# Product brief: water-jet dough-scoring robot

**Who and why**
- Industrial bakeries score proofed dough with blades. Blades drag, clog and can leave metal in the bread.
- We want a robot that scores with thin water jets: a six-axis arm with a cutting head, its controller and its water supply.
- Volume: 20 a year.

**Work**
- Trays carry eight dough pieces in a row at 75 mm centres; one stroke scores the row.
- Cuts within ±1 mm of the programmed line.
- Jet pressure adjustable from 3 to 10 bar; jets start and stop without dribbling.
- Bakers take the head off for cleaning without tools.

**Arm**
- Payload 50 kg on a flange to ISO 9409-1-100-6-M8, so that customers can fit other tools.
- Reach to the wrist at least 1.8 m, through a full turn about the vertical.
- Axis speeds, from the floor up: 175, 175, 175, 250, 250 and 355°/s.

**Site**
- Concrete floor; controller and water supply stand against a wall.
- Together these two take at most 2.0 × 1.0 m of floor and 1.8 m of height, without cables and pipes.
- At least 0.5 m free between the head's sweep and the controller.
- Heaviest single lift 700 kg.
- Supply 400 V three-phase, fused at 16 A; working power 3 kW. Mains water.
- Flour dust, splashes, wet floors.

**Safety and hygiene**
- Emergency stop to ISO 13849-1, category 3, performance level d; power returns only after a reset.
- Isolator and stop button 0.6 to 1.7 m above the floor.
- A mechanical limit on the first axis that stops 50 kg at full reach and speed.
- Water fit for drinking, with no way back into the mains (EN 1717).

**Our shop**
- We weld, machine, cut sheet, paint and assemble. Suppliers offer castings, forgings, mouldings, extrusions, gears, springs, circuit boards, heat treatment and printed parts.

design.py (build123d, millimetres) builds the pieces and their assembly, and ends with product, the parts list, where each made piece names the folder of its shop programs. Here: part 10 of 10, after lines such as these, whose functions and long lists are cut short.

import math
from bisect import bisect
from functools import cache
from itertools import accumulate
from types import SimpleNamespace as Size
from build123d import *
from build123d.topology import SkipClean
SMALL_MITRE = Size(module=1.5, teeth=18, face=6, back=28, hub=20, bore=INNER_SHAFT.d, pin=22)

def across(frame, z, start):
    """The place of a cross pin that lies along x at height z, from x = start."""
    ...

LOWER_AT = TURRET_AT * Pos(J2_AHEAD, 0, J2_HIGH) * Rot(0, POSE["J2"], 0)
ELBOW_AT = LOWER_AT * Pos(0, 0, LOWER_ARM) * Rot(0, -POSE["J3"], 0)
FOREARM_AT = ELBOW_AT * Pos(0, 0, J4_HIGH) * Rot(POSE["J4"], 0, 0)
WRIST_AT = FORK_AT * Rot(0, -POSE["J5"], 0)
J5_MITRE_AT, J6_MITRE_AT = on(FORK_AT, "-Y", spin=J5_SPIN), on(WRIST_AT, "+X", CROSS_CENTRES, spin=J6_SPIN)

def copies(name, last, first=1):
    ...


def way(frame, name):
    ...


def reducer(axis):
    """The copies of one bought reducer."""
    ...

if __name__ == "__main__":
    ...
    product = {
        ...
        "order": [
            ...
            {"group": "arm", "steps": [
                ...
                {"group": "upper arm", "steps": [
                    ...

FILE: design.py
                    {"put": ["Fork set screw-1"], "from": way(FOREARM_AT, "+Z"), "travel": 20},
                    {"put": ["Wrist set screw-1"], "from": [0, 0, -1], "travel": 10},
                    {"group": "J6 gearing", "steps": [
                        {"put": reducer("J6")},
                        {"put": ["Small case dowel-2", "Small output dowel-2"], "from": [0, 0, -1], "travel": 30},
                        {"put": ["Small mitre gear-4"], "from": [0, 0, 1], "travel": 25},
                        {"put": ["Small mitre pin-4"], "from": way(across(J6_MITRE_AT, SMALL_MITRE.pin, -10), "-Z"), "travel": 28},
                    ]},
                    {"put": ["@J6 gearing"], "from": [0, 0, -1], "travel": 60},
                    {"put": [*copies("J6 case screw", 12)], "from": [0, 0, -1], "travel": 30},
                    {"put": ["Wrist gasket-1"], "from": [1, 0, 0], "travel": 20},
                    {"put": ["Wrist lid-1"], "from": [1, 0, 0], "travel": 20},
                    {"put": [*copies("Wrist lid screw", 8)], "from": [1, 0, 0], "travel": 17},
                    {"put": ["Tool flange-1"], "from": [0, 0, -1], "travel": 20},
                    {"put": [*copies("J6 output screw", 6)], "from": [0, 0, -1], "travel": 21},
                    {"put": ["Grease nipple-5", "Grease plug-5"], "from": way(FOREARM_AT, "+Z"), "travel": 12},
                    {"put": ["Grease nipple-6", "Grease plug-6"], "from": way(WRIST_AT, "+Z"), "travel": 12},
                    {"put": ["Hose eye-1", "Hose eye-2"], "from": way(FOREARM_AT, "+Z"), "travel": 16},
                    {"put": ["Hose eye-3"], "from": [-1, 0, 0], "travel": 16},
                ]},
                {"put": ["@upper arm"], "from": [-1, 0, 0], "travel": 30},
                {"put": [*copies("J3 output screw", 12)], "from": [1, 0, 0], "travel": 50},
                {"put": ["Shoulder cap-1"], "from": [1, 0, 0], "travel": 20},
                {"put": [*copies("Cap screw", 12, 9)], "from": [1, 0, 0], "travel": 15},
                {"put": ["Elbow cap-1"], "from": [1, 0, 0], "travel": 20},
                {"put": [*copies("Cap screw", 16, 13)], "from": [1, 0, 0], "travel": 15},
                {"put": ["Lifting plug-1"], "from": way(LOWER_AT, "+Z"), "travel": 18},
                {"put": ["Lifting plug-2"], "from": way(ELBOW_AT, "+Z"), "travel": 18},
                {"put": ["Tool dowel-1"], "from": [0, 0, -1], "travel": 20},
                {"put": ["Head adapter-1"], "from": [0, 0, -1], "travel": 20},
                {"put": [*copies("Adapter screw", 6)], "from": [0, 0, -1], "travel": 30},
                {"group": "head", "steps": [
                    {"put": ["Manifold-1"]},
                    {"put": [*copies("Manifold boss", 8)], "from": [0, 0, -1], "travel": 10},
                    {"put": ["Manifold boss-9", "Manifold boss-10"], "from": [0, 0, 1], "travel": 10},
                    {"put": ["Manifold cap-1"], "from": [-1, 0, 0], "travel": 10},
                    {"put": ["Manifold cap-2"], "from": [1, 0, 0], "travel": 10},
                    {"put": ["Manifold boss-11"], "from": [-1, 0, 0], "travel": 10},
                    {"put": ["Manifold boss-12"], "from": [1, 0, 0], "travel": 10},
                    {"put": ["Head stem-1"], "from": [0, 0, 1], "travel": 10},
                    {"put": [*copies("Nozzle seal", 8)], "from": [0, 0, -1], "travel": 6},
                    {"put": ["Nozzle seal-9", "Nozzle seal-10"], "from": [0, 0, 1], "travel": 6},
                    {"put": [*copies("Nozzle", 8)], "from": [0, 0, -1], "travel": 18},
                    {"put": ["Head valve-1", "Bleed valve-1"], "from": [0, 0, 1], "travel": 18},
                    {"put": ["Nozzle seal-11"], "from": [-1, 0, 0], "travel": 6},
                    {"put": ["Nozzle seal-12"], "from": [1, 0, 0], "travel": 6},
                    {"put": ["Manifold plug-1"], "from": [-1, 0, 0], "travel": 16},
                    {"put": ["Manifold plug-2"], "from": [1, 0, 0], "travel": 16},
                ]},
                {"put": ["@head"], "from": [0, 0, -1], "travel": 60},
                {"put": ["Lock pin-1"], "from": [1, 0, 0], "travel": 70},
            ]},
            {"put": ["@arm"], "from": [0, 0, 1], "travel": 100},
            {"put": ["Floor cover-1"], "from": [0, 0, 1], "travel": 100},
            {"put": ["Floor cover-2"], "from": [0, 0, 1], "travel": 100},
        ],
    }
